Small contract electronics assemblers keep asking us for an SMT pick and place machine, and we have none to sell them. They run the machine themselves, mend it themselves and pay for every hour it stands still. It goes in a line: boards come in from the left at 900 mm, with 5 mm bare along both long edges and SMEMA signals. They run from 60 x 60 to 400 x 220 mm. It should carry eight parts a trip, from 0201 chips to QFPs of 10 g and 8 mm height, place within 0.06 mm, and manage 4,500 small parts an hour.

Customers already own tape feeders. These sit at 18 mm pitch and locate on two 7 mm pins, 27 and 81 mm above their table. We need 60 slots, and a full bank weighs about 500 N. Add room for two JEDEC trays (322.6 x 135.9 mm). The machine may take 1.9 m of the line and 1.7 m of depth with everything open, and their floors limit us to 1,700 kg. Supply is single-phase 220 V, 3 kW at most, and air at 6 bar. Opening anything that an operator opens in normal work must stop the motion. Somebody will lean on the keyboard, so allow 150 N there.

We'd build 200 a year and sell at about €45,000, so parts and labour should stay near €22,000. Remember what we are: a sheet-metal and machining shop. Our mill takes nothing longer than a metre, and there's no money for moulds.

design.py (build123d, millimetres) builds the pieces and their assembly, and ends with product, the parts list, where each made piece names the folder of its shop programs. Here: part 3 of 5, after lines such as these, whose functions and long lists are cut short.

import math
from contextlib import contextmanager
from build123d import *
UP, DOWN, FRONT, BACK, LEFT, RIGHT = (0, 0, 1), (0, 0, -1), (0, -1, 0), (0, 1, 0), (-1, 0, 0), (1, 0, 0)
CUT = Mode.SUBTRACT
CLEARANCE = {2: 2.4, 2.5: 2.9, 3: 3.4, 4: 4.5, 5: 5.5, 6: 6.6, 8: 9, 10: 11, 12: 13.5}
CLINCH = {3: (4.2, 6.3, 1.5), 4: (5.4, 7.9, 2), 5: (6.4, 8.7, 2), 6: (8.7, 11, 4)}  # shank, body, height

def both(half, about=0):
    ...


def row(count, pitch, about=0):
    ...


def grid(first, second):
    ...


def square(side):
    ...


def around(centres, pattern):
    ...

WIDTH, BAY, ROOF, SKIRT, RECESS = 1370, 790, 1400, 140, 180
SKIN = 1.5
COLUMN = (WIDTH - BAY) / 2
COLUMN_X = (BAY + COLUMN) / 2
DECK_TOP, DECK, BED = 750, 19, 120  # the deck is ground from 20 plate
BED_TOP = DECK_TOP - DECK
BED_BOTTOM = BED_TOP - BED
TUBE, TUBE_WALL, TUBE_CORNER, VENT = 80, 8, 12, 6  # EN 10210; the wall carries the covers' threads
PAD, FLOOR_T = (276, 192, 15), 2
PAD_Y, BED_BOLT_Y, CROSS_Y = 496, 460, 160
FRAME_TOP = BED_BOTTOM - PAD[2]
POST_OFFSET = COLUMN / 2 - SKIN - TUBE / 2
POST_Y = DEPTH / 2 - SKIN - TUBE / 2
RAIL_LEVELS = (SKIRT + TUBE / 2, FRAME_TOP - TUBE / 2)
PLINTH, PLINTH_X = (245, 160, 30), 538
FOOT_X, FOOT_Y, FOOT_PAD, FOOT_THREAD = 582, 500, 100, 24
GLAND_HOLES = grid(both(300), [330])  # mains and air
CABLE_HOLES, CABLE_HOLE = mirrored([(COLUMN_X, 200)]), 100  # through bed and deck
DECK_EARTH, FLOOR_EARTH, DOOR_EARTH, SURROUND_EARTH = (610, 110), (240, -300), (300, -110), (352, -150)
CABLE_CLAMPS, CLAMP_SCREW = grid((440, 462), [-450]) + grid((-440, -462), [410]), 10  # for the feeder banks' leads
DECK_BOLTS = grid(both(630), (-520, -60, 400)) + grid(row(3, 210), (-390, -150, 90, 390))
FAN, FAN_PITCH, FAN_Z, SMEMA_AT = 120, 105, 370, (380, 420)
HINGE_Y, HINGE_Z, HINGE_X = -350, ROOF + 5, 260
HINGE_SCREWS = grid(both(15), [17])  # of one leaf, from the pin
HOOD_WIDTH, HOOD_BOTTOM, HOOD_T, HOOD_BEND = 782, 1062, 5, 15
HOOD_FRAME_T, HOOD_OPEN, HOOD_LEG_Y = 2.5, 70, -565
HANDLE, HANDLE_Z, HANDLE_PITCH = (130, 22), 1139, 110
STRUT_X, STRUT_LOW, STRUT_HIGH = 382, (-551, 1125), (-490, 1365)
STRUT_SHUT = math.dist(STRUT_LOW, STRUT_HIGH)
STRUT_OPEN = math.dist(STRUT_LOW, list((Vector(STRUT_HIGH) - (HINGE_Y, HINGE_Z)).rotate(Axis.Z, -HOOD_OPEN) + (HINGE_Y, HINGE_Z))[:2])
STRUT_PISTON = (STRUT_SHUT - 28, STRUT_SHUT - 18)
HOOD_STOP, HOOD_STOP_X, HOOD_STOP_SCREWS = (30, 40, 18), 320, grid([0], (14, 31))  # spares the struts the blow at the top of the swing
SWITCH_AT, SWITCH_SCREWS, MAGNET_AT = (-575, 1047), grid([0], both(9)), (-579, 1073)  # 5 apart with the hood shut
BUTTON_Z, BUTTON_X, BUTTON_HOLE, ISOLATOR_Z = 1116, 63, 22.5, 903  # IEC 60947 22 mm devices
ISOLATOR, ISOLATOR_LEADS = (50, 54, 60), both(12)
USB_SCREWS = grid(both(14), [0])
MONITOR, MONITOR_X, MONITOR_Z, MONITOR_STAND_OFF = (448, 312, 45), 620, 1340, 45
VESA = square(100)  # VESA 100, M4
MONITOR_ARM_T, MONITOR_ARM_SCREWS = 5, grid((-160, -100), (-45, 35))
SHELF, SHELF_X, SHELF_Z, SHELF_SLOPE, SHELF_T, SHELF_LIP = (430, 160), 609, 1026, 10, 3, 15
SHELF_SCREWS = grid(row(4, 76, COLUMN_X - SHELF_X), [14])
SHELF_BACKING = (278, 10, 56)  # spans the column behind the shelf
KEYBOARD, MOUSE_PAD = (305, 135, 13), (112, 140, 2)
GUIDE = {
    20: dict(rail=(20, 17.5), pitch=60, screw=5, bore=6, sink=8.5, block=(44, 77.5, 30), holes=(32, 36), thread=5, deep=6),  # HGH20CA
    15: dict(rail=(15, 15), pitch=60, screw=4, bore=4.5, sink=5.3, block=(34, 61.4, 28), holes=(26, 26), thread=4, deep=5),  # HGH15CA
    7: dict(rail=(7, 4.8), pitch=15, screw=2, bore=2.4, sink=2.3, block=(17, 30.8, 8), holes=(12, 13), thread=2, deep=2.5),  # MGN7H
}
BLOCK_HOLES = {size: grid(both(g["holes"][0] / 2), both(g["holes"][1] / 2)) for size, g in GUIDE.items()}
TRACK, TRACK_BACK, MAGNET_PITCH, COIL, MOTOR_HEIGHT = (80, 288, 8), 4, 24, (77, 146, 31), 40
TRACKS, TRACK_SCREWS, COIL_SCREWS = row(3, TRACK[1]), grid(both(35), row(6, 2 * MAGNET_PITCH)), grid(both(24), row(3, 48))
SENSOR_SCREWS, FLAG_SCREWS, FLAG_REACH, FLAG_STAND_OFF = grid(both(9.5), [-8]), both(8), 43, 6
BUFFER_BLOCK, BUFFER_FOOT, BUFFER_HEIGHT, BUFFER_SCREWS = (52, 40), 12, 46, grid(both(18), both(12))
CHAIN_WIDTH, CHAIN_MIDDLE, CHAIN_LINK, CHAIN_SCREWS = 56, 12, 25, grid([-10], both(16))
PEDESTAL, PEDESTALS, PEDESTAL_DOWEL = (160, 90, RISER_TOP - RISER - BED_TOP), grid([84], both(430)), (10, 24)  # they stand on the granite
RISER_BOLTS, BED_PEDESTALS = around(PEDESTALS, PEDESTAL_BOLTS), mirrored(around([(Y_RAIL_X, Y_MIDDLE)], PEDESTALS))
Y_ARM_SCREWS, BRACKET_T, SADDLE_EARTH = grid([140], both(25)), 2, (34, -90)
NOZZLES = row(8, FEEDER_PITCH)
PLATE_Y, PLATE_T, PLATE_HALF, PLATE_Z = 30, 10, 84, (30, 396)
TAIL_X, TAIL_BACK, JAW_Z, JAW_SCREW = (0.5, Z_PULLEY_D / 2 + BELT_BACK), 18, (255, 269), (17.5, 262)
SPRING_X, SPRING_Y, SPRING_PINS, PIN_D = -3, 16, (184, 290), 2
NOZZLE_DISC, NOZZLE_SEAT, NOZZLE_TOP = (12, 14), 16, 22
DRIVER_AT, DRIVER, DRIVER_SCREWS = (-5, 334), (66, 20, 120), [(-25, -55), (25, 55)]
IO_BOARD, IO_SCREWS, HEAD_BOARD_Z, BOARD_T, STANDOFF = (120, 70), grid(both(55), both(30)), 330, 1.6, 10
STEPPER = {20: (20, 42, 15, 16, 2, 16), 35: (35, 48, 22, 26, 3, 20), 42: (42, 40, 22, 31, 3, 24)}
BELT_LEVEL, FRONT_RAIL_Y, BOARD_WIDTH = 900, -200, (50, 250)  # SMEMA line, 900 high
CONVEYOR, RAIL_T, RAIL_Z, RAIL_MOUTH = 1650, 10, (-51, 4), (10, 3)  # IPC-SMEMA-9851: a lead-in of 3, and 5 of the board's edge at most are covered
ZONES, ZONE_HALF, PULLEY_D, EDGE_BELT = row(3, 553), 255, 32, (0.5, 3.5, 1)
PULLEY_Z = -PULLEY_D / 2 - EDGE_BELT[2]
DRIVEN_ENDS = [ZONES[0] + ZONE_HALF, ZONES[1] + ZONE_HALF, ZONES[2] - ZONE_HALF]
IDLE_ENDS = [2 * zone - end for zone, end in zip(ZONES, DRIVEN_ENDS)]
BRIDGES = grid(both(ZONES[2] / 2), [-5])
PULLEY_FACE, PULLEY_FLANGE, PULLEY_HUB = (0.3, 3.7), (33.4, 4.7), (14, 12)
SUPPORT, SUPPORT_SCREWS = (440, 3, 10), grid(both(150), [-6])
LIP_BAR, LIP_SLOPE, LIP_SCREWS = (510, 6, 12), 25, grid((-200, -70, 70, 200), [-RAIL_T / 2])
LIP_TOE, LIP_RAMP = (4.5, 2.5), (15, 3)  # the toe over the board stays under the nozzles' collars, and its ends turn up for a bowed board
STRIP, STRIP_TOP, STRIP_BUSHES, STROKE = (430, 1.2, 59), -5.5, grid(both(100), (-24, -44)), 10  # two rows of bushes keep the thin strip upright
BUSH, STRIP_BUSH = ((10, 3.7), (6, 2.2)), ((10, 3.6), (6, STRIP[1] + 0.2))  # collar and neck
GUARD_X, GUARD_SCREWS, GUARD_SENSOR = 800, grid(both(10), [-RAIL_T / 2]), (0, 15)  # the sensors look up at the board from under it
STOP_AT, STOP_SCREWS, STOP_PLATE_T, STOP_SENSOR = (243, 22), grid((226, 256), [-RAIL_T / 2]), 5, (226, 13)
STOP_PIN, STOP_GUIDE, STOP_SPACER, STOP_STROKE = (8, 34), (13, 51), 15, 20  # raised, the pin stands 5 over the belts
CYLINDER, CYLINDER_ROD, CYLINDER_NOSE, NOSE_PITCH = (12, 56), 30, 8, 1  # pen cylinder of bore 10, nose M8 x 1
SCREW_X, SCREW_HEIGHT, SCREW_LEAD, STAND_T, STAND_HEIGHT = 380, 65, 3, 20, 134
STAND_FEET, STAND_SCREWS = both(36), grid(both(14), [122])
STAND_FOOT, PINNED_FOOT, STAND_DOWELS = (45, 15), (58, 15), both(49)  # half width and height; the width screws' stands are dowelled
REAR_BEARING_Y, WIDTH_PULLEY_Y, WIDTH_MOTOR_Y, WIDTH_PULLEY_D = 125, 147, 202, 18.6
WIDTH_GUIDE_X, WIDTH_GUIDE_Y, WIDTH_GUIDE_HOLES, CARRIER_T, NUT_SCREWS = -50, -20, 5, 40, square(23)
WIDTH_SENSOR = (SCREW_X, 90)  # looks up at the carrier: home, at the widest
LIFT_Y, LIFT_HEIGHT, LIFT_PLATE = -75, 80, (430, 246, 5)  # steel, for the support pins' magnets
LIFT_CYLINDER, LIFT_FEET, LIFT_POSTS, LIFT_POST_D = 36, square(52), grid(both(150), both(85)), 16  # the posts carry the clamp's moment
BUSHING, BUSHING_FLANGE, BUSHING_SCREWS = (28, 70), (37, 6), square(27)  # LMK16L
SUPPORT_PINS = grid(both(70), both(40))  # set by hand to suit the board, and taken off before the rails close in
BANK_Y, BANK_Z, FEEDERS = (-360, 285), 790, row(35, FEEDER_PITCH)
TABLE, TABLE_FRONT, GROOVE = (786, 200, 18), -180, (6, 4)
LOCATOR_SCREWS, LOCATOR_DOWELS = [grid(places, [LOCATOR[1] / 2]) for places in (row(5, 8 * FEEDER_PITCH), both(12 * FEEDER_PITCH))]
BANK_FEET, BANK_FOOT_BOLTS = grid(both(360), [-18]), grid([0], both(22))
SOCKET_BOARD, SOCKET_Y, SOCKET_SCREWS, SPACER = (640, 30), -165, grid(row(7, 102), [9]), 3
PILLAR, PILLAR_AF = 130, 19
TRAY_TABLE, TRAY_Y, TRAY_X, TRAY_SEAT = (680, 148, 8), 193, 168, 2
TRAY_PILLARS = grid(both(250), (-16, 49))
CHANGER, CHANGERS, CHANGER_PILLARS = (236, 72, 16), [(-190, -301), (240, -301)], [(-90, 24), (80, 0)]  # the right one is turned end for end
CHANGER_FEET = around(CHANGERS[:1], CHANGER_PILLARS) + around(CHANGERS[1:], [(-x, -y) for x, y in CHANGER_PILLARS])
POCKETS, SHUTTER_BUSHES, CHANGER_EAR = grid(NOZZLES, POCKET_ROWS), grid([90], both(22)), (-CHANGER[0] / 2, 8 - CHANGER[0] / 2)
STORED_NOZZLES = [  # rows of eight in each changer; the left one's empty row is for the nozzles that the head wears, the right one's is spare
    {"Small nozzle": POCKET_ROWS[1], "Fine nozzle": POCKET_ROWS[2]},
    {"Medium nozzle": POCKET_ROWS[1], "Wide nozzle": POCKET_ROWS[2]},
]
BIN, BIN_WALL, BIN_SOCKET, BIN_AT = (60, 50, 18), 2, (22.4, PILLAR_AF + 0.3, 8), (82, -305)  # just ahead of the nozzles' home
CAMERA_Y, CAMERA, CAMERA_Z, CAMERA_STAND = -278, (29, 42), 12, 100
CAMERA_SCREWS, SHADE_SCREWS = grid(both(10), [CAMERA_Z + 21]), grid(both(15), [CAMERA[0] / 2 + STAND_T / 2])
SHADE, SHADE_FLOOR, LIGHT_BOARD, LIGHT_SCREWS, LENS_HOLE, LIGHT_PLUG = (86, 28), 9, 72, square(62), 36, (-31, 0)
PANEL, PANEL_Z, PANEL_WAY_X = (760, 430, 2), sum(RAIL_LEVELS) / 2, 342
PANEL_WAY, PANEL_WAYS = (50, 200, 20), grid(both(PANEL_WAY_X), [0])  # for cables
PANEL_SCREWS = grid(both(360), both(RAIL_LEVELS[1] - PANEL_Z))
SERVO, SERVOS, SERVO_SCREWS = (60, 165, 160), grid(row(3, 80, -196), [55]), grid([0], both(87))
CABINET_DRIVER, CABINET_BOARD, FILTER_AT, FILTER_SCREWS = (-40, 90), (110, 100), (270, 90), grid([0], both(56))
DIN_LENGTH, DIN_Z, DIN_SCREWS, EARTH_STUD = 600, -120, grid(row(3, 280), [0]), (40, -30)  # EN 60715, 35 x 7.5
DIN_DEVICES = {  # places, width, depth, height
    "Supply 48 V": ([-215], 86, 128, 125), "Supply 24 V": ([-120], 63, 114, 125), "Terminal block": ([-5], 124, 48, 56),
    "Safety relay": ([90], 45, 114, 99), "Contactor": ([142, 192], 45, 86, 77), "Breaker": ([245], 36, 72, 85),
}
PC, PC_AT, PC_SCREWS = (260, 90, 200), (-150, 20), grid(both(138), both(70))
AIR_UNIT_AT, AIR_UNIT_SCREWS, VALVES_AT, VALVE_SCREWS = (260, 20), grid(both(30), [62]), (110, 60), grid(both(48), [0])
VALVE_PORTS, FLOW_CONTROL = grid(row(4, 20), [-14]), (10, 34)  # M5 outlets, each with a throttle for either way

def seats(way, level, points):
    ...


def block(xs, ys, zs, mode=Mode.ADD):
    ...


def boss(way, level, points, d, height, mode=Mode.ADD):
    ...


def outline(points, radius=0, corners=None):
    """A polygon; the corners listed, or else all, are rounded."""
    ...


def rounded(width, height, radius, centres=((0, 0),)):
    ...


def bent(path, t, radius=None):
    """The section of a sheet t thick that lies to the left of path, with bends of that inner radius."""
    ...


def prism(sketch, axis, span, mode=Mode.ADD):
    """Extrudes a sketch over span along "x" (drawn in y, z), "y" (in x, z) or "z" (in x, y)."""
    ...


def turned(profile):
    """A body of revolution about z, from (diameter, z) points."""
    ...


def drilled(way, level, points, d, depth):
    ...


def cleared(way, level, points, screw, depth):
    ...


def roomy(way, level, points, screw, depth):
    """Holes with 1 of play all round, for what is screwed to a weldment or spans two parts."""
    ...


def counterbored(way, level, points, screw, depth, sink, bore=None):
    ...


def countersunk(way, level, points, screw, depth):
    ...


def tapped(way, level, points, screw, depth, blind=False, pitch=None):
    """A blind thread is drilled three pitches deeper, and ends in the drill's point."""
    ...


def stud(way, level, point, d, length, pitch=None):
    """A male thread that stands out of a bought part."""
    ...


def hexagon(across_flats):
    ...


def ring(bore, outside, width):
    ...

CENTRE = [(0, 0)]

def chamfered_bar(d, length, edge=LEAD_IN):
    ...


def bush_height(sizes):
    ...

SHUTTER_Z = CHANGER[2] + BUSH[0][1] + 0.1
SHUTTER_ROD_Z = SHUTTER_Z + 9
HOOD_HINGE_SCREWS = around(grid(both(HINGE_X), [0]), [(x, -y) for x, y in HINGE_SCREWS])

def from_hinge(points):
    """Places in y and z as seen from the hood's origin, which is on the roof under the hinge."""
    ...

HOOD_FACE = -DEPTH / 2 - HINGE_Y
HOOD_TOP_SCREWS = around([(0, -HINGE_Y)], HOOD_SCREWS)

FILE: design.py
def make_hood_frame():
    half, t, top, front, leg = HOOD_WIDTH / 2, HOOD_FRAME_T, -HOOD_T, HOOD_FACE + HOOD_T, HOOD_LEG_Y - HINGE_Y
    low, span = MAGNET_AT[1] - 8 - ROOF, (front + 25, -4)
    cheek = [(span[1], top - 12), (span[0], top - 12), (front, top - 40), (front, low), (leg, low), (leg, top - 110), (leg + 70, top - 46), (leg + 95, top - 28), (span[1], top - 24)]
    with BuildPart() as frame:
        prism(bent([(half, top - 12), (half, top), (-half, top), (-half, top - 12)], t), "y", span)
        prism(rounded(HOOD_WIDTH - 70, 145, 15, [(0, -110)]), "z", (top - t, top), CUT)
        for side in (-1, 1):
            prism(outline(cheek), "x", (side * half, side * (half - t)))
            drilled((side, 0, 0), side * half, from_hinge([STRUT_HIGH]), CLINCH[5][0], t)
            drilled((side, 0, 0), side * half, from_hinge([MAGNET_AT]), CLINCH[3][0], t)
        drilled(UP, top, HOOD_HINGE_SCREWS + HOOD_TOP_SCREWS, CLINCH[5][0], t)
    return frame.part


def make_hood_stop():
    """Its origin is on the roof under the hinge; the open hood lies against its nose."""
    (width, depth, height), pin = HOOD_STOP, Vector(0, HINGE_Z - ROOF)
    along = Vector(-1, 0).rotate(Axis.Z, -HOOD_OPEN)
    root = pin - pin.rotate(Axis.Z, -HOOD_OPEN)
    nose = [root + along * ((z - root.Y) / along.Y) for z in (height, height - 8)]
    with BuildPart() as stop:
        prism(outline([(4, 0), (depth, 0), (depth, height), *nose]), "x", both(width / 2))
        countersunk(UP, height, HOOD_STOP_SCREWS, 5, height)
    return stop.part


def make_hood_handle():
    length, height = HANDLE
    with BuildPart() as handle:
        prism(outline(grid([-length / 2], (0, -28)) + grid([length / 2], (-28, 0)), 8, (1, 2)), "z", both(height / 2))
        prism(rounded(length - 36, 40, 6), "z", both(height), CUT)
        tapped(BACK, 0, grid(both(HANDLE_PITCH / 2), [0]), 5, 10)
    return handle.part


def hinge_leaf(knuckles):
    """The pin lies along x through the origin, and the leaf reaches toward +y."""
    drop = HINGE_Z - ROOF
    block(both(25), (5.5, 26), (-drop, 4 - drop))
    for span in knuckles:
        boss(RIGHT, span[0], CENTRE, 2 * drop, span[1] - span[0])
        block(span, (0, 6), (-drop, 4 - drop))
    countersunk(UP, 4 - drop, HINGE_SCREWS, 5, 4)


def make_fixed_leaf():
    with BuildPart() as leaf:
        hinge_leaf([(-25, -10.1), (10.1, 25)])
        boss(RIGHT, -11, CENTRE, 5, 22)
    return leaf.part


def make_moving_leaf():
    with BuildPart() as leaf:
        hinge_leaf([both(10)])
        boss(RIGHT, -11, CENTRE, 5.06, 22, CUT)
    return leaf.part


def strut_eye(face, z):
    """An eye for an 8 x 16 shoulder screw that stands on a face; x counts from the strut's axis."""
    boss(LEFT, face - STRUT_X - 0.3, [(0, z)], 14, 15.4)
    boss(LEFT, face - STRUT_X + 5, [(0, z)], 8.08, 30, CUT)


def make_strut_rod():
    with BuildPart() as rod:
        add(turned([(0, 5), (5, 5), (5, STRUT_PISTON[0]), (9, STRUT_PISTON[0]), (9, STRUT_PISTON[1]), (0, STRUT_PISTON[1])]))
        strut_eye(BAY / 2, 0)
    return rod.part


def make_strut_tube():
    with BuildPart() as tube:
        guide, end = STRUT_PISTON[0] - (STRUT_OPEN - STRUT_SHUT) - 2, STRUT_SHUT - 12  # 2 mm of stroke are left with the hood open
        add(turned([(5.05, 24), (12, 24), (12, STRUT_SHUT - 5), (0, STRUT_SHUT - 5), (0, end), (9.05, end), (9.05, guide), (5.05, guide)]))
        strut_eye(HOOD_WIDTH / 2 - HOOD_FRAME_T, STRUT_SHUT)
    return tube.part


def make_shoulder_screw():
    with BuildPart() as screw:
        boss(UP, 0, CENTRE, 8, 16)
        boss(UP, 16, CENTRE, 13, 5.5)
        prism(hexagon(4), "z", (18, 21.5), CUT)
        stud(DOWN, 0, (0, 0), 5, 5.5)
    return screw.part


def make_hood_switch():
    with BuildPart() as switch:
        prism(rounded(26, 28, 3), "x", (-12, 0))
        counterbored(LEFT, -12, SWITCH_SCREWS, 3, 12, 7)
    return switch.part


def make_hood_magnet():
    with BuildPart() as magnet:
        prism(rounded(24, 14, 3), "x", (-9, 0))
        counterbored(LEFT, -9, CENTRE, 3, 9, 3.5)
    return magnet.part


def make_fan():
    with BuildPart() as fan:  # frame and rotor as one solid
        prism(rounded(FAN, FAN, 8), "z", (0, 38))
        boss(UP, 0, CENTRE, FAN - 5, 38, CUT)
        boss(UP, 0, CENTRE, 50, 34)
        with PolarLocations(40, 7):
            Box(38, 2, 26, rotation=(35, 0, 0), align=(Align.CENTER, Align.CENTER, Align.MIN))
        block(both(FAN), both(FAN), (-10, 0), CUT)
        tapped(DOWN, 0, square(FAN_PITCH), 4, 10)
    return fan.part


# ---------------------------------------------------------------- Console; panel devices stand on z = 0 and point out along +z
# Buttons and the isolator's knob move inside their bought units, and have no joints here
def make_monitor_arm():
    t, gap = MONITOR_ARM_T, MONITOR_STAND_OFF
    with BuildPart() as arm:
        prism(bent([(-175, gap - t), (-80, gap - t), (-80, 0), (64, 0)], t), "z", (-64, 60))
        cleared(FRONT, 0, VESA, 4, t)
        tapped(BACK, gap, MONITOR_ARM_SCREWS, 5, t)
    return arm.part


def make_monitor():
    width, height, depth = MONITOR
    with BuildPart() as monitor:
        prism(rounded(width, height, 6), "y", (-depth, 18 - depth))
        with BuildSketch(Plane.XZ.offset(depth - 18)):
            RectangleRounded(width - 40, height - 40, 20)
        with BuildSketch(Plane.XZ):
            RectangleRounded(width - 150, height - 110, 20)
        loft()
        block(both(width / 2 - 17), (-depth, 5 - depth), (22 - height / 2, height / 2 - 17), CUT)
        boss(BACK, -depth, grid(row(5, 16, 170), [10 - height / 2]), 6, 0.8, CUT)  # keys
        tapped(BACK, 0, VESA, 4, 9)
    return monitor.part


def make_screen():
    width, height, depth = MONITOR
    with BuildPart() as screen:
        block(both(width / 2 - 17), (3 - depth, 5 - depth), (22 - height / 2, height / 2 - 17))
    return screen.part


def make_keyboard_shelf():
    (width, depth), t, lean = SHELF, SHELF_T, math.radians(SHELF_SLOPE)
    flange = (24 * math.sin(lean), 24 * math.cos(lean))
    with BuildPart() as shelf:  # drawn level: the flange at its back leans by the slope
        prism(bent([(-width / 2, SHELF_LIP), (-width / 2, 0), (width / 2, 0), (width / 2, SHELF_LIP)], t), "y", (2 * t - depth, -2 * t))
        prism(bent([(-depth, SHELF_LIP), (-depth, 0), (-20, 0)], t), "x", both(width / 2 - 2 * t))
        prism(bent([(-20, 0), (0, 0), flange], t), "x", (2 * t + 4 - width / 2, WIDTH / 2 - 6 - SHELF_X))
        with Locations(*[Rot(-SHELF_SLOPE, 0, 0) * seat for seat in seats(BACK, 0, SHELF_SCREWS)]):
            Cylinder(CLEARANCE[5] / 2, 3 * t, mode=CUT)
    return shelf.part


def make_shelf_backing():
    width, t, height = SHELF_BACKING
    with BuildPart() as backing:
        prism(rounded(width, height, 3, [(0, -6)]), "y", (0, t))
        tapped(FRONT, 0, around([(SHELF_X - COLUMN_X, 0)], SHELF_SCREWS), 5, t)
    return backing.part


def make_keyboard():
    width, depth, height = KEYBOARD
    with BuildPart() as keyboard:
        prism(rounded(width, depth, 6), "z", (0, height))
        with BuildSketch(Plane.XY.offset(height)):
            with Locations(*grid(row(15, 19), row(5, 20, 10)), *grid(row(4, 19, -104.5) + row(5, 19, 95), [-50])):
                Rectangle(15, 15)
            with Locations((-9.5, -50)):
                Rectangle(110, 15)
        extrude(amount=5)
    return keyboard.part


def make_mouse_pad():
    with BuildPart() as pad:
        prism(rounded(*MOUSE_PAD[:2], 6), "z", (0, MOUSE_PAD[2]))
    return pad.part


def make_mouse():
    with BuildPart() as mouse:
        for z, width, length in ((0, 56, 98), (10, 60, 102), (22, 50, 82), (30, 22, 36)):
            with BuildSketch(Plane.XY.offset(z)):
                Ellipse(width / 2, length / 2)
        loft()
        boss(RIGHT, -3, [(26, 20)], 18, 6)  # wheel
    return mouse.part


def barrel(length=12):
    stud(DOWN, 0, (0, 0), 22, length, pitch=1)


def make_stop_button():
    with BuildPart() as button:
        add(turned([(0, 0), (29, 0), (29, 10), (24, 10), (24, 18), (40, 20), (40, 27), (30, 31), (0, 33)]))
        barrel()
    return button.part


def make_start_button():
    with BuildPart() as button:
        add(turned([(0, 0), (30, 0), (30, 9), (28, 11), (23, 11), (23, 6), (0, 6)]))
        barrel()
    return button.part


def make_start_cap():
    with BuildPart() as cap:
        add(turned([(0, 6), (23, 6), (23, 11), (20, 12), (0, 12.5)]))
    return cap.part


def make_legend_plate():
    with BuildPart() as plate:
        with BuildSketch():
            Circle(16)
            with Locations((0, 14)):
                Rectangle(32, 28)
            Circle(BUTTON_HOLE / 2, mode=CUT)
        extrude(amount=1)
    return plate.part


def switch_body(width, height, depth):
    with BuildPart() as body:
        prism(rounded(width, height, 3), "z", (-depth, 0))
        tapped(UP, 0, CENTRE, 22, 13, pitch=1)
    return body.part


def make_stop_contacts():
    return switch_body(30, 40, 44)


def make_start_contacts():
    return switch_body(30, 40, 44)


def make_isolator_body():
    return switch_body(*ISOLATOR)


def make_isolator_shroud():
    width, height, depth = ISOLATOR
    with BuildPart() as shroud:  # shuts the terminals in, which stay live on the supply side
        prism(rounded(width + 4, height + 4, 5), "z", (-depth - 30, 30 - depth))
        prism(rounded(width, height, 3), "z", (-depth - 28, 30 - depth), CUT)
        drilled(DOWN, -depth - 30, grid(ISOLATOR_LEADS, [0]), 9.4, 2)
    return shroud.part

def make_isolator_plate():
    with BuildPart() as plate:
        prism(rounded(64, 64, 5), "z", (0, 7))
        barrel()
    return plate.part


def make_isolator_knob():
    with BuildPart() as knob:
        add(turned([(0, 7), (62, 7), (62, 19), (58, 21), (53, 19), (53, 12), (0, 12)]))
        prism(outline([(-7, -29), (7, -29), (6, 22), (0, 29), (-6, 22)], 2), "z", (12, 35))
    return knob.part


def make_usb_socket():
    with BuildPart() as socket:
        prism(rounded(37, 11, 5.5), "z", (-8, 0))
        block(both(9), both(5), (-34, -8))
        block(both(6.3), both(2.6), (-9, 0), CUT)
        tapped(UP, 0, USB_SCREWS, 3, 7)
    return socket.part


def split_grommet(width, height):
    with BuildPart() as grommet:  # slit, so that it goes round leads whose plugs have passed the bare hole
        prism(rounded(width + 4, height + 4, height), "z", (0, 2.5))
        prism(rounded(width, height, height), "z", (-SKIN, 0))
        extrude(Plane.XY.offset(-SKIN) * rounded(width + 1.2, height + 1.2, height), amount=-3.5, taper=15)
        prism(rounded(width / 2 - 3, height / 2 - 1, height), "z", both(6), CUT)
        block(both(0.15), (-height, 0), both(6), CUT)
    return grommet.part


def make_beacon_stem():
    with BuildPart() as stem:
        add(turned([(0, 0), (32, 0), (32, 6), (17, 10), (17, 75), (32, 77), (42, 118), (42, 128), (0, 128)]))
        barrel()
    return stem.part


def make_beacon_lens():
    with BuildPart() as lens:
        add(turned([(35, 128), (39, 128), (39, 193), (36, 195), (0, 195), (0, 193), (35, 193)]))
    return lens.part


def make_smema_socket():
    with BuildPart() as socket:
        add(turned([(0, 0), (30, 0), (30, 3), (24, 3), (24, 14), (19, 14), (19, 4), (0, 4)]))
        barrel(16)
    return socket.part


def make_gland():
    with BuildPart() as gland:
        prism(hexagon(24), "z", (0, 5))
        add(turned([(0, 5), (23, 5), (23, 20), (16, 26), (0, 26)]))
        stud(DOWN, 0, (0, 0), 20, 10, pitch=1.5)
        boss(UP, -10, CENTRE, 10.2, 36, CUT)
    return gland.part


def lock_nut(d, pitch, across_flats):
    with BuildPart() as nut:
        prism(hexagon(across_flats), "z", (0, 6))
        tapped(UP, 6, CENTRE, d, 6, pitch=pitch)
    return nut.part


def make_panel_nut():
    return lock_nut(22, 1, 27)


def make_gland_nut():
    return lock_nut(20, 1.5, 26)


# ---------------------------------------------------------------- Electrical panels; devices stand on y = 0 and point to -y
DRIVE_PANEL_NUTS = around(SERVOS, SERVO_SCREWS) + around([FILTER_AT], FILTER_SCREWS) + around([(0, DIN_Z)], DIN_SCREWS)
CONTROL_PANEL_NUTS = around([PC_AT], PC_SCREWS) + around([AIR_UNIT_AT], AIR_UNIT_SCREWS) + around([VALVES_AT], VALVE_SCREWS)


def panel_sheet(nuts):
    prism(rounded(*PANEL[:2], 5), "y", (0, PANEL[2]))
    roomy(FRONT, 0, PANEL_SCREWS, 6, PANEL[2])
    drilled(FRONT, 0, nuts, CLINCH[4][0], PANEL[2])
    drilled(FRONT, 0, [EARTH_STUD], 4, PANEL[2])
    prism(rounded(*PANEL_WAY, PANEL_WAYS), "y", (0, PANEL[2]), CUT)


def make_drive_panel():
    with BuildPart() as panel:
        panel_sheet(DRIVE_PANEL_NUTS)
        drilled(FRONT, 0, around([CABINET_DRIVER], DRIVER_SCREWS), CLINCH[3][0], PANEL[2])
        drilled(FRONT, 0, around([CABINET_BOARD], IO_SCREWS), 4.2, PANEL[2])
    return panel.part


def make_control_panel():
    with BuildPart() as panel:
        panel_sheet(CONTROL_PANEL_NUTS)
    return panel.part


def make_edge_trim():
    width, height, corner = PANEL_WAY
    with BuildPart() as trim:
        prism(rounded(width + 8, height + 8, corner + 4), "y", (-1.5, PANEL[2] + 1.5))
        prism(rounded(width + 8, height + 8, corner + 4), "y", (0, PANEL[2]), CUT)
        prism(rounded(*PANEL_WAY), "y", (0, PANEL[2]))
        prism(rounded(width - 3, height - 3, corner - 1.5), "y", (-1.5, PANEL[2] + 1.5), CUT)
    return trim.part


def make_servo_drive():
    width, depth, height = SERVO
    with BuildPart() as drive:
        block(both(width / 2), (-depth, 0), both(height / 2))
        block(both(width / 2), (-3, 0), both(height / 2 + 14))
        block(both(22), (-depth, 1 - depth), (52, 72), CUT)  # display
        block((-26, -8), (-depth - 10, -depth), (-70, 30))  # power terminals
        block((4, 22), (-depth - 6, -depth), (-40, 30))  # scale and bus sockets
        prism(rounded(40, 4, 1, grid([0], row(8, 14, -depth / 2))), "z", (height / 2 - 2, height / 2), CUT)
        cleared(FRONT, -3, SERVO_SCREWS, 4, 3)
    return drive.part


def make_mains_filter():
    with BuildPart() as can:
        prism(rounded(56, 96, 4), "y", (-45, 0))
        block(both(15), (-2, 0), both(63))
        cleared(FRONT, -2, FILTER_SCREWS, 4, 2)
    return can.part


def make_din_rail():
    with BuildPart() as rail:
        prism(outline([(0, -13.5), (0, 13.5), (-6.5, 13.5), (-6.5, 17.5), (-7.5, 17.5), (-7.5, 12.5), (-1, 12.5),
                       (-1, -12.5), (-7.5, -12.5), (-7.5, -17.5), (-6.5, -17.5), (-6.5, -13.5)]), "x", both(DIN_LENGTH / 2))
        cleared(FRONT, -1, DIN_SCREWS, 4, 1)
    return rail.part


def din_device(name):
    _, width, depth, height = DIN_DEVICES[name]
    with BuildPart() as device:
        block(both(width / 2), (10 - depth, -4), both(height / 2))
        block(both(width / 2), (-depth, -4), both(height / 2 - 14))
        block(both(width), (-7.5, -6.5), both(17.5), CUT)  # its clip on the rail
        block(both(width), (-7, 0), both(17), CUT)
        block(both(width), (-24, -7), both(16), CUT)
        for side in (-1, 1):  # the clip's two arms
            block(both(width), (-24, 0), (side * 18.7, side * 21), CUT)
        boss(BACK, 10 - depth, grid(row(max(2, int(width / 12)), min(11, width / 2)), both(height / 2 - 7)), 6, 4, CUT)  # terminals
    return device.part


def make_industrial_pc():
    width, depth, height = PC
    with BuildPart() as pc:
        block(both(width / 2), (-depth, 0), both(height / 2))
        block(both(width / 2 + 16), (-2, 0), both(height / 2 - 15))
        prism(rounded(6, height - 20, 1, grid(row(18, 13), [0])), "y", (-depth, 8 - depth), CUT)
        cleared(FRONT, -2, PC_SCREWS, 4, 2)
    return pc.part


def make_air_unit():
    with BuildPart() as unit:
        block(both(40), (-2, 0), (20, 72))
        block(both(40), (-48, 0), (0, 40))
        boss(DOWN, 0, [(-20, -26), (20, -26)], 36, 80)  # filter bowls
        boss(UP, 40, [(0, -30)], 30, 36)  # regulator knob
        boss(FRONT, -48, [(0, 20)], 38, 16)  # gauge with pressure switch
        block((22, 38), (-48, -20), (40, 55))  # the dump valve's solenoid
        cleared(FRONT, -2, AIR_UNIT_SCREWS, 4, 2)
    return unit.part


def make_valve_island():
    with BuildPart() as island:
        block(both(55), (-2, 0), both(20))
        block(both(42), (-22, 0), both(20))
        prism(rounded(16, 80, 2, grid(row(4, 20), [10])), "y", (-48, -22))
        cleared(FRONT, -2, VALVE_SCREWS, 4, 2)
        tapped(DOWN, -20, VALVE_PORTS, 5, 6)
    return island.part


def make_flow_control():
    across_flats, length = FLOW_CONTROL
    with BuildPart() as control:
        prism(hexagon(across_flats), "z", (0, length))
        boss(FRONT, 0, grid([0], (18, 28)), 5, 12)  # a needle for each way, below the valves
        stud(DOWN, 0, (0, 0), 5, 4)
    return control.part


# ---------------------------------------------------------------- Standard parts
CAP_HEAD = {2: (3.8, 1.5), 3: (5.5, 2.5), 4: (7, 3), 5: (8.5, 4), 6: (10, 5), 8: (13, 6), 12: (18, 10)}  # ISO 4762: head, key
BUTTON_HEAD = {2.5: (4.7, 1.5), 3: (5.7, 2), 4: (7.6, 2.5), 5: (9.5, 3), 6: (10.5, 4), 8: (14, 5)}  # ISO 7380


def socket_screw(profile, key, socket):
    with BuildPart() as screw:
        add(turned(profile))
        prism(hexagon(key), "z", socket, CUT)
    return screw.part


def cap_screw(d, length):
    head, key = CAP_HEAD[d]
    return socket_screw([(0, -length), (d, -length), (d, 0), (head, 0), (head, d), (0, d)], key, (0.45 * d, d))


def button_screw(d, length):
    (head, key), high = BUTTON_HEAD[d], 0.55 * d
    return socket_screw([(0, -length), (d, -length), (d, 0), (head, 0), (head, 0.15 * high), (0.8 * head, 0.65 * high), (0.42 * head, high), (0, high)], key, (0.4 * high, high))


def flat_screw(d, length):
    return socket_screw([(0, -length), (d, -length), (d, -0.62 * d), (2.24 * d, 0), (0, 0)], BUTTON_HEAD[d][1], (-0.35 * d, 0))


def set_screw(d, length):
    return socket_screw([(0, -length), (0.76 * d, -length), (d, 0.12 * d - length), (d, 0), (0, 0)], d / 2, (-0.5 * d, 0))


def dowel(d, length):
    return turned(chamfered_bar(d, length, d / 10))


def clinch_nut(d):
    shank, body, height = CLINCH[d]
    return turned([(d, -0.9), (shank, -0.9), (shank, 0), (body, 0), (body, height), (d, height)])


def make_pillar_stud():
    with BuildPart() as rod:
        stud(UP, 0, (0, 0), 6, 25)
    return rod.part


def spring_post(length, groove):
    return turned([(0, 0), (PIN_D - 0.4, 0), (PIN_D, 0.2), *[(d, groove + z) for d, z in ((PIN_D, -0.5), (1.2, -0.3), (1.2, 0.3), (PIN_D, 0.5))], (PIN_D, length), (0, length)])


def make_short_spring_post():
    return spring_post(12, TAIL_X[1] - SPRING_X)


def make_long_spring_post():
    return spring_post(24, PLATE_Y + 6 - SPRING_Y)


def make_earth_lug():
    with BuildPart() as lug:
        prism(rounded(8, 18, 4, [(0, 5)]), "z", (0, 0.8))
        boss(UP, 0, [(0, 10)], 5, 7)
        boss(UP, 0, CENTRE, 4.3, 0.8, CUT)
    return lug.part


def make_lock_washer():
    return ring(4.3, 8, 0.5)


def make_cable_bush():
    return turned([(4.2, -4), (6, -4), (6, 0), (8.5, 0), (8.5, 1.2), (4.2, 1.2)])


def make_deck_bush():
    return turned([(CABLE_HOLE - 3, -15), (CABLE_HOLE, -15), (CABLE_HOLE, 0), (CABLE_HOLE + 6, 0), (CABLE_HOLE + 6, 1.5), (CABLE_HOLE - 3, 1.5)])


def make_cable_clamp():
    with BuildPart() as clamp:
        block((-CLAMP_SCREW - 4.5, 5), both(4), (0, 3))
        block(both(5), both(4), (0, 16))
        boss(BACK, -4, [(0, 11)], 6, 8, CUT)
        cleared(UP, 3, [(-CLAMP_SCREW, 0)], 4, 3)
    return clamp.part


def make_earth_stud():
    return turned([(0, 0), (4, 0), (4, 10), (0, 10)])


def hex_nut(d, across_flats, height):
    with BuildPart() as nut:
        prism(hexagon(across_flats), "z", (0, height))
        boss(UP, 0, CENTRE, d, height, CUT)
    return nut.part


def make_foot_nut():
    return hex_nut(FOOT_THREAD, 36, 21.5)


# ---------------------------------------------------------------- Fitting
PLACES, BODIES, THREADS, STANDARD = {}, {"frame": []}, {}, {}
JOINS, JOINTS, COUPLES, DRIVES, STOPS, SPRINGS, FOLLOWERS, LOOPS, CABLES, TOOLS = ([] for _ in range(10))
STEPS = [[]]  # the order of assembly, and the groups that are being built aside
FITTED = {}  # the copies that cables run to
HERE = Location()
SCREWS = {"Cap": "ISO4762", "Button": "ISO7380", "Door": "ISO7380", "Flat": "ISO10642", "Set": "ISO4026"}
# Screws that clamp less than a diameter stretch too little to stay tight. They are bought with a patch of nylon on the thread (DIN 267-28),
# which bears being undone and doesn't craze acrylic
PATCHED = ("Button", "Door", "Cap screw M3x8", "Cap screw M4x10", "Cap screw M4x12", "Cap screw M5x12", "Cap screw M6x16", "Flat screw M5x10")


def pose(origin, z, x):
    return Location(Plane(origin, x_dir=x, z_dir=z))


class Station:
    """A place on one of the bodies. Pieces are fitted in its coordinates, and each fitted copy is a station too."""

    def __init__(self, place=HERE, body="frame", name=None):
        self.place, self.body, self.name = place, body, name

    def on(self, place=HERE, body=None):
        return Station(self.place * place, body or self.body)

    def point(self, *xyz):
        return [round(v, 3) for v in (self.place * Pos(*xyz)).position]

    def way(self, direction):
        return [round(v, 6) for v in (self.place * Pos(*direction)).position - self.place.position]

    def copy(self, piece, place=HERE, body=None):
        PLACES.setdefault(piece, []).append(self.place * place)
        fitted = Station(self.place * place, body or self.body, f"{piece}-{len(PLACES[piece])}")
        BODIES.setdefault(fitted.body, []).append(fitted.name)
        return fitted

    def step(self, copies, way=UP, travel=60, then=()):
        """Seen from its place outward, a copy travels along way, and then makes the further moves listed."""
        route = {"path": [self.way(move) for move in (Vector(way) * travel, *then)]} if then else {"from": self.way(way), "travel": travel}
        STEPS[-1].append({"put": [c.name for c in copies], **route})
        return copies

    def put(self, piece, place=HERE, way=UP, travel=60, body=None, then=()):
        return self.step([self.copy(piece, place, body)], way, travel, then)[0]

    def unit(self, pieces, place=HERE, way=UP, travel=60, moving=None, then=()):
        """The parts of a bought unit; the last of them moves with another body."""
        return self.step([self.copy(piece, place, moving if piece == pieces[-1] else None) for piece in pieces], way, travel, then)

    def each(self, piece, way, level, points, travel=20, then=()):
        return self.step([self.copy(piece, seat) for seat in seats(way, level, points)], way, travel, then)

    def screws(self, kind, d, length, way, level, points, then=()):
        # on gantry, head and conveyor each screw without a patch goes in with medium threadlocker, and so do the struts' shoulder screws
        piece = f"{kind} screw M{d}x{length}"
        STANDARD[piece] = f"{SCREWS[kind]} M{d}x{length}" + " with nylon patch" * piece.startswith(PATCHED)
        return self.each(piece, way, level, points, length + 3, then)

    def pressed(self, piece, way, level, points, travel=25):
        parts = self.each(piece, way, level, points, travel)
        join("press", self, *parts)
        return parts

    def wound(self, piece, place):
        # an endless belt is looped over its pulleys, an edge trim pushed on along its edge
        loop = self.copy(piece, place)
        STEPS[-1].append({"put": [loop.name], "in_place": "wound"})
        return loop

    @contextmanager
    def group(self, name, way=UP, travel=60):
        """What is fitted inside this block is built on the bench, and then brought in as one."""
        STEPS.append([])
        yield
        steps = STEPS.pop()
        STEPS[-1] += [{"group": name, "steps": steps}, {"put": ["@" + name], "from": self.way(way), "travel": travel}]

    def joint(self, kind, moves, axis, at=(0, 0, 0), **more):
        """A joint on this station's body, named after the body that it moves."""
        JOINTS.append({"name": moves, "type": kind, "on": self.body, "moves": moves, "at": self.point(*at), "axis": self.way(axis), **more})


def join(how, first, *others):
    JOINS.extend([other.name, first.name, how] for other in others)


def drive(joint, unit, rated, peak, speed):
    DRIVES.append({"joint": joint, "by": [part.name for part in unit], "rated": rated, "peak": peak, "speed": speed})


def fit_guide(station, piece, size, holes, screw):
    rail, guide = station.put(piece, travel=30), GUIDE[size]
    rail.screws("Cap", guide["screw"], screw, UP, guide["rail"][1] - guide["sink"], grid([0], holes))
    return rail


def fit_track(station, y):
    track = station.put("Magnet track", Pos(0, y, 0), travel=30)
    track.screws("Button", 5, 12, UP, TRACK_BACK, TRACK_SCREWS)
    return track


@contextmanager
def pushed_aside(move, *bodies):
    """What is fitted inside this block goes in while those bodies stand further along their rails."""
    first, aside = len(STEPS[-1]), {name: list(move) for body in bodies for name in BODIES[body]}
    yield
    for step in STEPS[-1][first:]:
        step["aside"] = aside


def fit_buffers(station, reach, tip):
    for turn in (0, 180):
        end = station.on(Rot(0, 0, turn))
        with end.group(f"end stop {len(PLACES.get('Buffer block', ())) + 1}"):
            stand = end.put("Buffer block", Pos(0, reach, 0))
            end.each("Shock absorber", BACK, tip, [(0, BUFFER_HEIGHT)], 90)
            stand.each("Shock nut", FRONT, -BUFFER_BLOCK[1] / 2, [(0, BUFFER_HEIGHT)], 45)
        stand.screws("Cap", 6, 20, UP, BUFFER_FOOT, BUFFER_SCREWS)


def fit_slot_sensor(station, place):
    sensor = station.on(place).put("Slot sensor", travel=20)
    sensor.screws("Cap", 3, 10, UP, 4, SENSOR_SCREWS)
    return sensor


def fit_flag(station, place):
    station.on(place).put("Sensor flag", travel=20).screws("Cap", 3, 8, UP, SKIN, grid(FLAG_SCREWS, [0]))


def fit_chain_end(station, place, *links):
    end, *_ = station.on(place).unit(["Chain end", *links], travel=30)
    end.screws("Button", 4, 6, UP, 2, CHAIN_SCREWS)
    return end


def fit_io_board(sheet, far_face, at):
    sheet.step(posts := [sheet.copy("Standoff", seat) for seat in seats(FRONT, far_face, around([at], IO_SCREWS))], BACK, 15)
    join("press", sheet, *posts)
    board = sheet.put("IO board", pose((at[0], far_face - STANDOFF, at[1]), FRONT, RIGHT), FRONT, 20)
    board.screws("Cap", 3, 8, UP, BOARD_T, IO_SCREWS)
    return board


def fit_earth(sheet, way, face, at, t):
    """A flush stud of its own, on a spot left bare, with toothed washer, lug and nut."""
    out = sum(way)
    join("press", sheet, *sheet.step([sheet.copy("Earth stud", *seats(way, face - out * t, at))], -Vector(*way), 15))
    sheet.each("Lock washer", way, face, at)
    lug, = sheet.each("Earth lug", way, face + out * 0.5, at)
    sheet.each("Nut M4", way, face + out * 1.3, at)
    return lug


def screw_earth(plate, top, at, length):
    """In plate, the lug has a screw of its own, on a spot left bare."""
    plate.each("Lock washer", UP, top, [at])
    lug, = plate.each("Earth lug", UP, top + 0.5, [at])
    plate.screws("Cap", 4, length, UP, top + 1.3, [at])
    return lug


def fit_pillars(deck, points):
    deck.each("Pillar stud", UP, DECK - 13, points)
    return deck.each("Pillar", UP, DECK, points)


def fit_bearing(housing, size, place, inner_body):
    outer, inner = housing.on(place).unit([f"Bearing {size} outer", f"Bearing {size} inner"], way=DOWN, travel=20, moving=inner_body)
    join("press", housing, outer)  # with retaining compound, as the dowels and spring posts have too
    return inner


MACHINE = Station()
SIDES = [MACHINE.on(Rot(0, 0, turn)) for turn in (0, 180)]  # right and front; left and rear
COLUMNS = [side.on(Pos(COLUMN_X, 0, 0)) for side in SIDES]


def build_frame():
    """MIG welded, then powder coated."""
    floor = MACHINE.put("Floor pan", Pos(0, 0, SKIRT - FLOOR_T))
    inner_rails = {level: [] for level in RAIL_LEVELS}
    for column in COLUMNS:
        posts = {}
        for x in both(POST_OFFSET):
            low = column.put("Side rail", Pos(x, 0, RAIL_LEVELS[0]))
            for side in (-1, 1):
                posts[x, side] = column.put("Frame post", Pos(x, side * POST_Y, SKIRT) * Rot(0, 0, 180 * (x > 0)), (0, side, 0))
            high = column.put("Side rail", Pos(x, 0, RAIL_LEVELS[1]), travel=100)
            join("weld", floor, low)
            for level, rail in zip(RAIL_LEVELS, (low, high)):
                join("weld", rail, posts[x, -1], posts[x, 1])
                inner_rails[level] += [rail] * (x < 0)
        for side in (-1, 1):
            pair = [posts[x, side] for x in both(POST_OFFSET)]
            join("weld", column.put("Frame tie", Pos(0, side * POST_Y, RAIL_LEVELS[1]), travel=100), *pair)
            join("weld", column.put("Plinth", Pos(PLINTH_X - COLUMN_X, side * FOOT_Y, SKIRT - PLINTH[2]), DOWN), *pair)
            join("weld", column.put("Bed pad", Pos(0, side * PAD_Y, FRAME_TOP) * Rot(0, 0, 90 - 90 * side)), *pair)
    for level in RAIL_LEVELS:
        for side in SIDES:
            join("weld", side.put("Cross rail", Pos(0, -CROSS_Y, level), travel=500), *inner_rails[level])
    for k, (x, y) in enumerate(grid(both(FOOT_X), both(FOOT_Y))):
        with MACHINE.group(f"foot {k + 1}", DOWN):
            MACHINE.put("Levelling foot", Pos(x, y, 0)).put("Foot nut", Pos(0, 0, SKIRT - PLINTH[2] - 21.5), travel=80)
    FITTED["glands"] = floor.each("Gland", DOWN, 0, GLAND_HOLES)
    floor.each("Gland nut", UP, FLOOR_T, GLAND_HOLES)
    FITTED["frame earth"] = fit_earth(floor, UP, FLOOR_T, [FLOOR_EARTH], FLOOR_T)


def build_electrics():
    front, rear = [side.on(Pos(0, -CROSS_Y - TUBE / 2 - PANEL[2], PANEL_Z)) for side in SIDES]

    def mount(panel, piece, at, screws, d, level):
        device = panel.put(piece, Pos(at[0], 0, at[1]), FRONT)
        device.screws("Button", d, 8, FRONT, level, screws)
        return device

    def prepare(station, piece, nuts):
        panel = station.put(piece)
        panel.pressed("Clinch nut M4", BACK, PANEL[2], nuts)
        join("snap", panel, *[panel.wound("Edge trim", Pos(x, 0, z)) for x, z in PANEL_WAYS])
        FITTED[piece + " earth"] = fit_earth(panel, FRONT, 0, [EARTH_STUD], PANEL[2])
        return panel

    with front.group("drive panel", FRONT, 600):
        panel = prepare(front, "Drive panel", DRIVE_PANEL_NUTS)
        panel.pressed("Clinch nut M3", BACK, PANEL[2], around([CABINET_DRIVER], DRIVER_SCREWS))
        FITTED["cabinet board"] = fit_io_board(panel, PANEL[2], CABINET_BOARD)
        FITTED["servos"] = [mount(panel, "Servo drive", at, SERVO_SCREWS, 4, -3) for at in SERVOS]
        FITTED["cabinet driver"] = mount(panel, "Stepper driver", CABINET_DRIVER, DRIVER_SCREWS, 3, -2)
        FITTED["Mains filter"] = mount(panel, "Mains filter", FILTER_AT, FILTER_SCREWS, 4, -2)
        rail = mount(panel, "DIN rail", (0, DIN_Z), DIN_SCREWS, 4, -1)
        for piece, (places, *_) in DIN_DEVICES.items():
            FITTED[piece] = [rail.put(piece, Pos(x, 0, 0), FRONT, 20) for x in places]
            join("snap", rail, *FITTED[piece])
    with rear.group("control panel", FRONT, 600):
        panel = prepare(rear, "Control panel", CONTROL_PANEL_NUTS)
        for piece, at, screws in (("Industrial PC", PC_AT, PC_SCREWS), ("Air unit", AIR_UNIT_AT, AIR_UNIT_SCREWS), ("Valve island", VALVES_AT, VALVE_SCREWS)):
            FITTED[piece] = mount(panel, piece, at, screws, 4, -2)
        FITTED["flow controls"] = FITTED["Valve island"].each("Flow control", DOWN, -20, VALVE_PORTS, 10)
    for station in (front, rear):
        station.screws("Button", 6, 12, FRONT, 0, PANEL_SCREWS)


def build_bed():
    bed = MACHINE.put("Granite bed", Pos(0, 0, BED_BOTTOM), travel=150)  # levelled on the four pads with shim stock
    bed.pressed("Dowel 10x24", UP, BED - PEDESTAL_DOWEL[1] / 2, BED_PEDESTALS)
    for column in COLUMNS:
        column.screws("Cap", 12, 40, DOWN, FRAME_TOP, grid([0], both(BED_BOLT_Y)), then=[(0, 0, -150), (COLUMN, 0, 0)])
    deck = MACHINE.put("Deck", Pos(0, 0, BED_TOP))
    deck.screws("Cap", 12, 40, UP, DECK, DECK_BOLTS)
    FITTED["deck earth"] = screw_earth(deck, DECK, DECK_EARTH, 10)  # the granite insulates: deck and towers have earth leads of their own
    deck.pressed("Deck bush", UP, DECK, CABLE_HOLES)
    for x, y in CABLE_CLAMPS:
        deck.put("Cable clamp", Pos(x, y, DECK)).screws("Cap", 4, 10, UP, 3, [(-CLAMP_SCREW, 0)])
    return deck


def build_width_drive():
    """Two lead screws, linked by a belt, carry the rear rail on two guides."""
    face, back = FRONT_RAIL_Y - RAIL_T, FRONT_RAIL_Y + BOARD_WIDTH[1] + RAIL_T
    pulleys, stands = [], []
    FITTED["width sensor"] = MACHINE.put("Board sensor", Pos(*WIDTH_SENSOR, DECK_TOP))
    FITTED["width sensor"].screws("Cap", 3, 12, UP, 7, CENTRE)
    for x, body in zip(both(SCREW_X), ("left width screw", "right width screw")):
        line = MACHINE.on(Pos(x, 0, DECK_TOP))
        axis = line.on(pose((0, 0, SCREW_HEIGHT), BACK, UP), body)
        guide = fit_guide(line.on(Pos(WIDTH_GUIDE_X, WIDTH_GUIDE_Y, 0)), "Width rail", 15, row(WIDTH_GUIDE_HOLES, GUIDE[15]["pitch"]), 20)
        slider = guide.put("Width block", Pos(0, back + CARRIER_T / 2 - WIDTH_GUIDE_Y, 0), BACK, 80, "width")
        carrier = line.put("Rail carrier", Pos(0, back, 0), body="width")
        slider.screws("Cap", 4, 16, UP, GUIDE[15]["block"][2] + 12, BLOCK_HOLES[15])
        seat = pose((0, 0, SCREW_HEIGHT), FRONT, UP)
        with line.group(body + " front stand"):
            stand = line.put("Rail stand", Pos(0, face, 0))
            front_ring = fit_bearing(stand, 608, seat, body)
        stands.append(stand)
        stand.screws("Cap", 6, 30, UP, 15, grid(STAND_FEET, [-STAND_T / 2]))
        screw, nut = axis.step([axis.copy("Lead screw", Pos(0, 0, face)), axis.copy("Lead nut", Pos(0, 0, back + CARRIER_T), "width")], UP, 360)
        nut.screws("Cap", 4, 12, UP, 5, NUT_SCREWS)
        with line.group(body + " rear stand", BACK):
            stand = line.put("Bearing stand", Pos(0, REAR_BEARING_Y, 0) * Rot(0, 0, 180))
            rear_ring = fit_bearing(stand, 608, seat, body)
        stands.append(stand)
        stand.screws("Cap", 6, 30, UP, 15, grid(STAND_FEET, [-STAND_T / 2]))
        join("press", screw, front_ring, rear_ring)  # a light transition fit, held endwise by the screw's shoulders
        pulleys.append(axis.put("Width pulley", Pos(0, 0, WIDTH_PULLEY_Y + 7), travel=35))
        pulleys[-1].screws("Set", 3, 4, RIGHT, 7.5, [(0, -3.5)])
        line.joint("hinge", body, BACK, (0, 0, SCREW_HEIGHT))
    link = MACHINE.wound("Width belt", pose((-SCREW_X, WIDTH_PULLEY_Y + 14.5, DECK_TOP + SCREW_HEIGHT), FRONT, RIGHT))
    coupling = axis.put("Coupling", Pos(0, 0, WIDTH_MOTOR_Y - 38), travel=20)
    with line.group("width motor", BACK, 40):
        stand = line.put("Motor stand", Pos(0, WIDTH_MOTOR_Y, 0))
        motor = stand.unit(["Belt motor", "Belt motor shaft"], pose((0, 0, SCREW_HEIGHT), FRONT, UP), BACK, 40, body)
        motor[0].screws("Flat", 3, 14, UP, RAIL_T, square(STEPPER[42][3]))
    stand.screws("Cap", 6, 30, UP, 15, grid(STAND_FEET, [-STAND_T / 2]))
    for pinned in (*stands, stand):  # each is set by its lead screw until that turns freely; then foot and deck are reamed together
        pinned.pressed("Dowel 6x20", UP, -10, grid(STAND_DOWELS, [-STAND_T / 2]), 30)
    coupling.screws("Set", 3, 6, RIGHT, 9.5, [(0, 4)])
    coupling.screws("Set", 3, 6, RIGHT, 8, [(0, 20)])
    MACHINE.joint("slide", "width", BACK, (0, back, DECK_TOP + SCREW_HEIGHT), range=[BOARD_WIDTH[0] - BOARD_WIDTH[1], 1])  # 1 of play for the widest board
    COUPLES.append({"follows": body, "drive": "width", "ratio": -360 / SCREW_LEAD, "between": [screw.name, nut.name], "unit": True})
    COUPLES.append({"follows": "left width screw", "drive": body, "between": [p.name for p in pulleys], "belt": link.name})
    drive("width", motor, 200, 280, 20)  # the motor stalls at 43 N in the belt's nip, too little to need a guard
    FITTED["width motor"] = motor[0]


def build_conveyor_rail(station, name, plate):
    with station.group(name + " rail", UP, 120):
        rail = station.put("Conveyor rail")
        for zone, middle, driven, idle in zip(("entry", "middle", "exit"), ZONES, DRIVEN_ENDS, IDLE_ENDS):
            body, idler_body = f"{name} {zone} belt", f"{name} {zone} idler"
            shaft, axle = [rail.on(pose((x, 0, PULLEY_Z), BACK, UP)) for x in (driven, idle)]
            motor = shaft.unit(["Belt motor", "Belt motor shaft"], Pos(0, 0, -RAIL_T), DOWN, 40, body)
            shaft.screws("Flat", 3, 14, UP, 0, square(STEPPER[42][3]))
            pulley = shaft.put("Drive pulley", travel=20, body=body)
            pulley.screws("Set", 3, 5, RIGHT, PULLEY_HUB[0] / 2, [(0, PULLEY_HUB[1] - 3.5)])
            axle.put("Shim 5", travel=10)
            with axle.group(idler_body, UP, 20):
                idler = axle.put("Idler pulley", body=idler_body)
                fit_bearing(idler, 625, Pos(0, 0, 1), rail.body)
            axle.screws("Cap", 5, 16, UP, 6, CENTRE)
            rail.put("Belt support", Pos(middle, 0, 0), BACK, 20).screws("Flat", 3, 10, BACK, SUPPORT[1], SUPPORT_SCREWS)
            loop = rail.wound("Edge belt", pose((middle - ZONE_HALF, EDGE_BELT[1], PULLEY_Z), FRONT, RIGHT))
            for moves, at in ((body, shaft), (idler_body, axle)):
                MACHINE.on(body=rail.body).joint("hinge", moves, BACK, at.point(0, 0, 3))
            COUPLES.append({"follows": idler_body, "drive": body, "between": [idler.name, pulley.name], "belt": loop.name})
            drive(body, motor, 0.3, 0.4, 1100)
            FITTED.setdefault(name + " motors", []).append(motor[0])
        rail.each("Shim 3", BACK, 0, BRIDGES)
        rail.each("Bridge roller", BACK, 0.5, BRIDGES)  # their outer rings roll with the board
        rail.screws("Cap", 3, 12, BACK, 4.5, BRIDGES)
        bushes = rail.each("Strip bush", BACK, 0, STRIP_BUSHES)
        strip = rail.put("Clamp strip", Pos(0, STRIP_BUSH[0][1] + 0.1, 0), BACK, 15, name + " strip")
        rail.screws("Button", 4, 12, BACK, bush_height(STRIP_BUSH), STRIP_BUSHES)
        strip.on(body=rail.body).joint("slide", strip.body, UP, (0, STRIP[1] / 2, STRIP_BUSHES[0][1]), range=[0, STROKE])
        STOPS.extend({"joint": strip.body, "at": end, "between": [strip.name, bushes[0].name]} for end in (0, STROKE))
        FOLLOWERS.append({"joint": strip.body, "between": [strip.name, plate.name], "toward": -1})
        rail.put("Clamp lip", Pos(0, 0, RAIL_Z[1]), travel=20).screws("Cap", 4, 10, UP, LIP_TOE[1], LIP_SCREWS)
        for x in both(GUARD_X):
            rail.put("Pulley guard", Pos(x, 0, RAIL_Z[0]), DOWN, 20).screws("Cap", 5, 12, DOWN, -BRACKET_T, GUARD_SCREWS)
        if name == "front":
            build_board_stop(rail)
    rail.screws("Cap", 5, 30, FRONT, -RAIL_T - STAND_T, around(grid(both(SCREW_X), [DECK_TOP - BELT_LEVEL]), STAND_SCREWS))


def build_board_stop(rail):
    level = RAIL_Z[0] - STOP_SPACER
    rail.each("Stop spacer", DOWN, RAIL_Z[0], STOP_SCREWS)
    bracket = rail.put("Stop bracket", Pos(*STOP_AT, level), DOWN, 20)
    rail.screws("Cap", 5, 30, DOWN, level - STOP_PLATE_T, STOP_SCREWS)
    cylinder = bracket.unit(["Pen cylinder", "Pen cylinder rod"], Pos(0, 0, -STOP_PLATE_T), DOWN, 40, "stop pin")
    bracket.put("Stop guide", Rot(0, 0, 90))
    cylinder[1].put("Stop pin", Pos(0, 0, CYLINDER_ROD - 8))
    bracket.joint("slide", "stop pin", UP, range=[0, STOP_STROKE])
    drive("stop pin", cylinder, 35, 35, 100)
    FITTED["stop cylinder"], FITTED["board sensors"] = cylinder[0], []
    for place in (*[Pos(side * GUARD_X, 0, RAIL_Z[0]) * Pos(*GUARD_SENSOR) * Rot(0, 0, 90 * side) for side in (-1, 1)], Pos(*STOP_SENSOR, level)):
        FITTED["board sensors"].append(sensor := rail.put("Board sensor", place, BACK, 30))
        sensor.screws("Cap", 3, 12, UP, 7, CENTRE)


def build_conveyor():
    cylinder = MACHINE.unit(["Lift cylinder", "Lift cylinder head"], Pos(0, LIFT_Y, DECK_TOP), moving="lift")
    cylinder[0].screws("Cap", 6, 30, UP, 12, LIFT_FEET)
    for at in LIFT_POSTS:
        bushing, _ = cylinder[0].unit(["Lift bushing", "Lift post"], Pos(*at), moving="lift")
        bushing.screws("Cap", 4, 16, UP, BUSHING_FLANGE[1], BUSHING_SCREWS)
    plate = cylinder[1].put("Lift plate", Pos(0, 0, LIFT_HEIGHT))
    plate.screws("Flat", 5, 16, UP, LIFT_PLATE[2], CENTRE + LIFT_POSTS)
    for n, at in enumerate(SUPPORT_PINS, 1):
        pin = plate.put("Support pin", Pos(*at, LIFT_PLATE[2]), body=f"support pin {n}")
        plate.joint("slide", pin.body, UP, (*at, LIFT_PLATE[2]), range=[0, 20], loose=True)
    cylinder[0].joint("slide", "lift", UP, (0, 0, 40), range=[0, STROKE])
    drive("lift", cylinder, 150, 150, 50)
    FITTED["lift cylinder"] = cylinder[0]
    build_width_drive()
    build_conveyor_rail(MACHINE.on(Pos(0, FRONT_RAIL_Y, BELT_LEVEL)), "front", plate)
    build_conveyor_rail(MACHINE.on(Pos(0, FRONT_RAIL_Y + BOARD_WIDTH[1], BELT_LEVEL) * Rot(0, 0, 180), "width"), "rear", plate)

def build_stations(deck):
    with MACHINE.group("fixed camera", UP, 180):
        stand = MACHINE.put("Camera stand", Pos(0, CAMERA_Y + CAMERA[0] / 2 + STAND_T, DECK_TOP))
        FITTED["fixed camera"] = camera = MACHINE.put("Fixed camera", Pos(0, CAMERA_Y, DECK_TOP), FRONT)
        stand.screws("Cap", 3, 25, BACK, 0, CAMERA_SCREWS)
    stand.screws("Cap", 6, 30, UP, 15, grid(STAND_FEET, [-STAND_T / 2]))
    shade = camera.put("Light shade", Pos(0, 0, CAMERA_STAND))
    shade.screws("Cap", 4, 12, UP, SHADE_FLOOR - 4.5, SHADE_SCREWS)
    shade.pressed("Cable bush", LEFT, -SHADE[0] / 2, [(0, SHADE_FLOOR + SPACER + 5)])
    shade.each("Spacer", UP, SHADE_FLOOR, LIGHT_SCREWS, 30)
    FITTED["ring light"] = shade.put("Ring light", Pos(0, 0, SHADE_FLOOR + SPACER))
    FITTED["ring light"].screws("Cap", 3, 10, UP, BOARD_T, LIGHT_SCREWS)

    top = MACHINE.on(Pos(0, 0, DECK_TOP + PILLAR))
    pillars = fit_pillars(deck, around([(0, TRAY_Y)], TRAY_PILLARS) + CHANGER_FEET + [BIN_AT])
    table = top.put("Tray table", Pos(0, TRAY_Y, 0))
    table.screws("Flat", 6, 16, UP, TRAY_TABLE[2] - TRAY_SEAT, TRAY_PILLARS)
    join("rests", table, *[table.put("Matrix tray", Pos(x, 0, TRAY_TABLE[2] - TRAY_SEAT)) for x in both(TRAY_X)])
    join("rests", pillars[-1], top.put("Reject bin", Pos(*BIN_AT, 0)))

    FITTED["shutter cylinders"], FITTED["socket boards"] = [], []
    for at, turn, name, stored in zip(CHANGERS, (0, 180), ("left shutter", "right shutter"), STORED_NOZZLES):
        changer = top.put("Changer block", Pos(*at, 0) * Rot(0, 0, turn))
        changer.screws("Cap", 6, 20, UP, CHANGER[2] - 7, CHANGER_PILLARS)
        for piece, pocket_row in stored.items():
            join("rests", changer, *changer.each(piece, UP, CHANGER[2] - NOZZLE_DISC[0], grid(NOZZLES, [pocket_row]), 30))
        bushes = changer.each("Guide bush", UP, CHANGER[2], SHUTTER_BUSHES)
        shutter = changer.put("Shutter", Pos(0, 0, SHUTTER_Z), travel=30, body=name)
        changer.screws("Button", 4, 12, UP, CHANGER[2] + bush_height(BUSH), SHUTTER_BUSHES)
        cylinder = changer.unit(["Pen cylinder", "Pen cylinder rod"], pose((CHANGER_EAR[0], 0, SHUTTER_ROD_Z), RIGHT, UP), LEFT, 40, name)
        cylinder[1].put("Nut M4", Pos(0, 0, CYLINDER_ROD - 8 + BRACKET_T), travel=10)  # jams against the shutter's tapped tab
        cylinder[0].joint("slide", name, UP, range=[0, STROKE])
        STOPS.extend({"joint": name, "at": end, "between": [shutter.name, bushes[0].name]} for end in (0, STROKE))
        drive(name, cylinder, 35, 35, 100)
        FITTED["shutter cylinders"].append(cylinder[0])

    for y, turn, name in zip(BANK_Y, (0, 180), ("front", "rear")):
        bank = MACHINE.on(Pos(0, y, BANK_Z) * Rot(0, 0, turn))
        for x, foot_y in BANK_FEET:
            bank.put("Bank foot", Pos(x, foot_y, DECK_TOP - BANK_Z))
        with bank.group(name + " feeder bank", FRONT, 160):
            table = bank.put("Feeder table")
            with bank.group(name + " locating plate"):
                bank.put("Locating plate").pressed("Dowel 6x20", DOWN, 10, LOCATOR_DOWELS)
            table.screws("Cap", 6, 20, DOWN, 8 - TABLE[2], LOCATOR_SCREWS)
            table.each("Spacer", DOWN, -TABLE[2], around([(0, SOCKET_Y)], SOCKET_SCREWS))
            FITTED["socket boards"].append(board := table.put("Socket board", Pos(0, SOCKET_Y, -TABLE[2] - SPACER) * Rot(0, 180, 0), DOWN))
            board.screws("Cap", 3, 10, UP, BOARD_T, SOCKET_SCREWS)
        table.screws("Cap", 8, 45, UP, -9, around(BANK_FEET, BANK_FOOT_BOLTS))
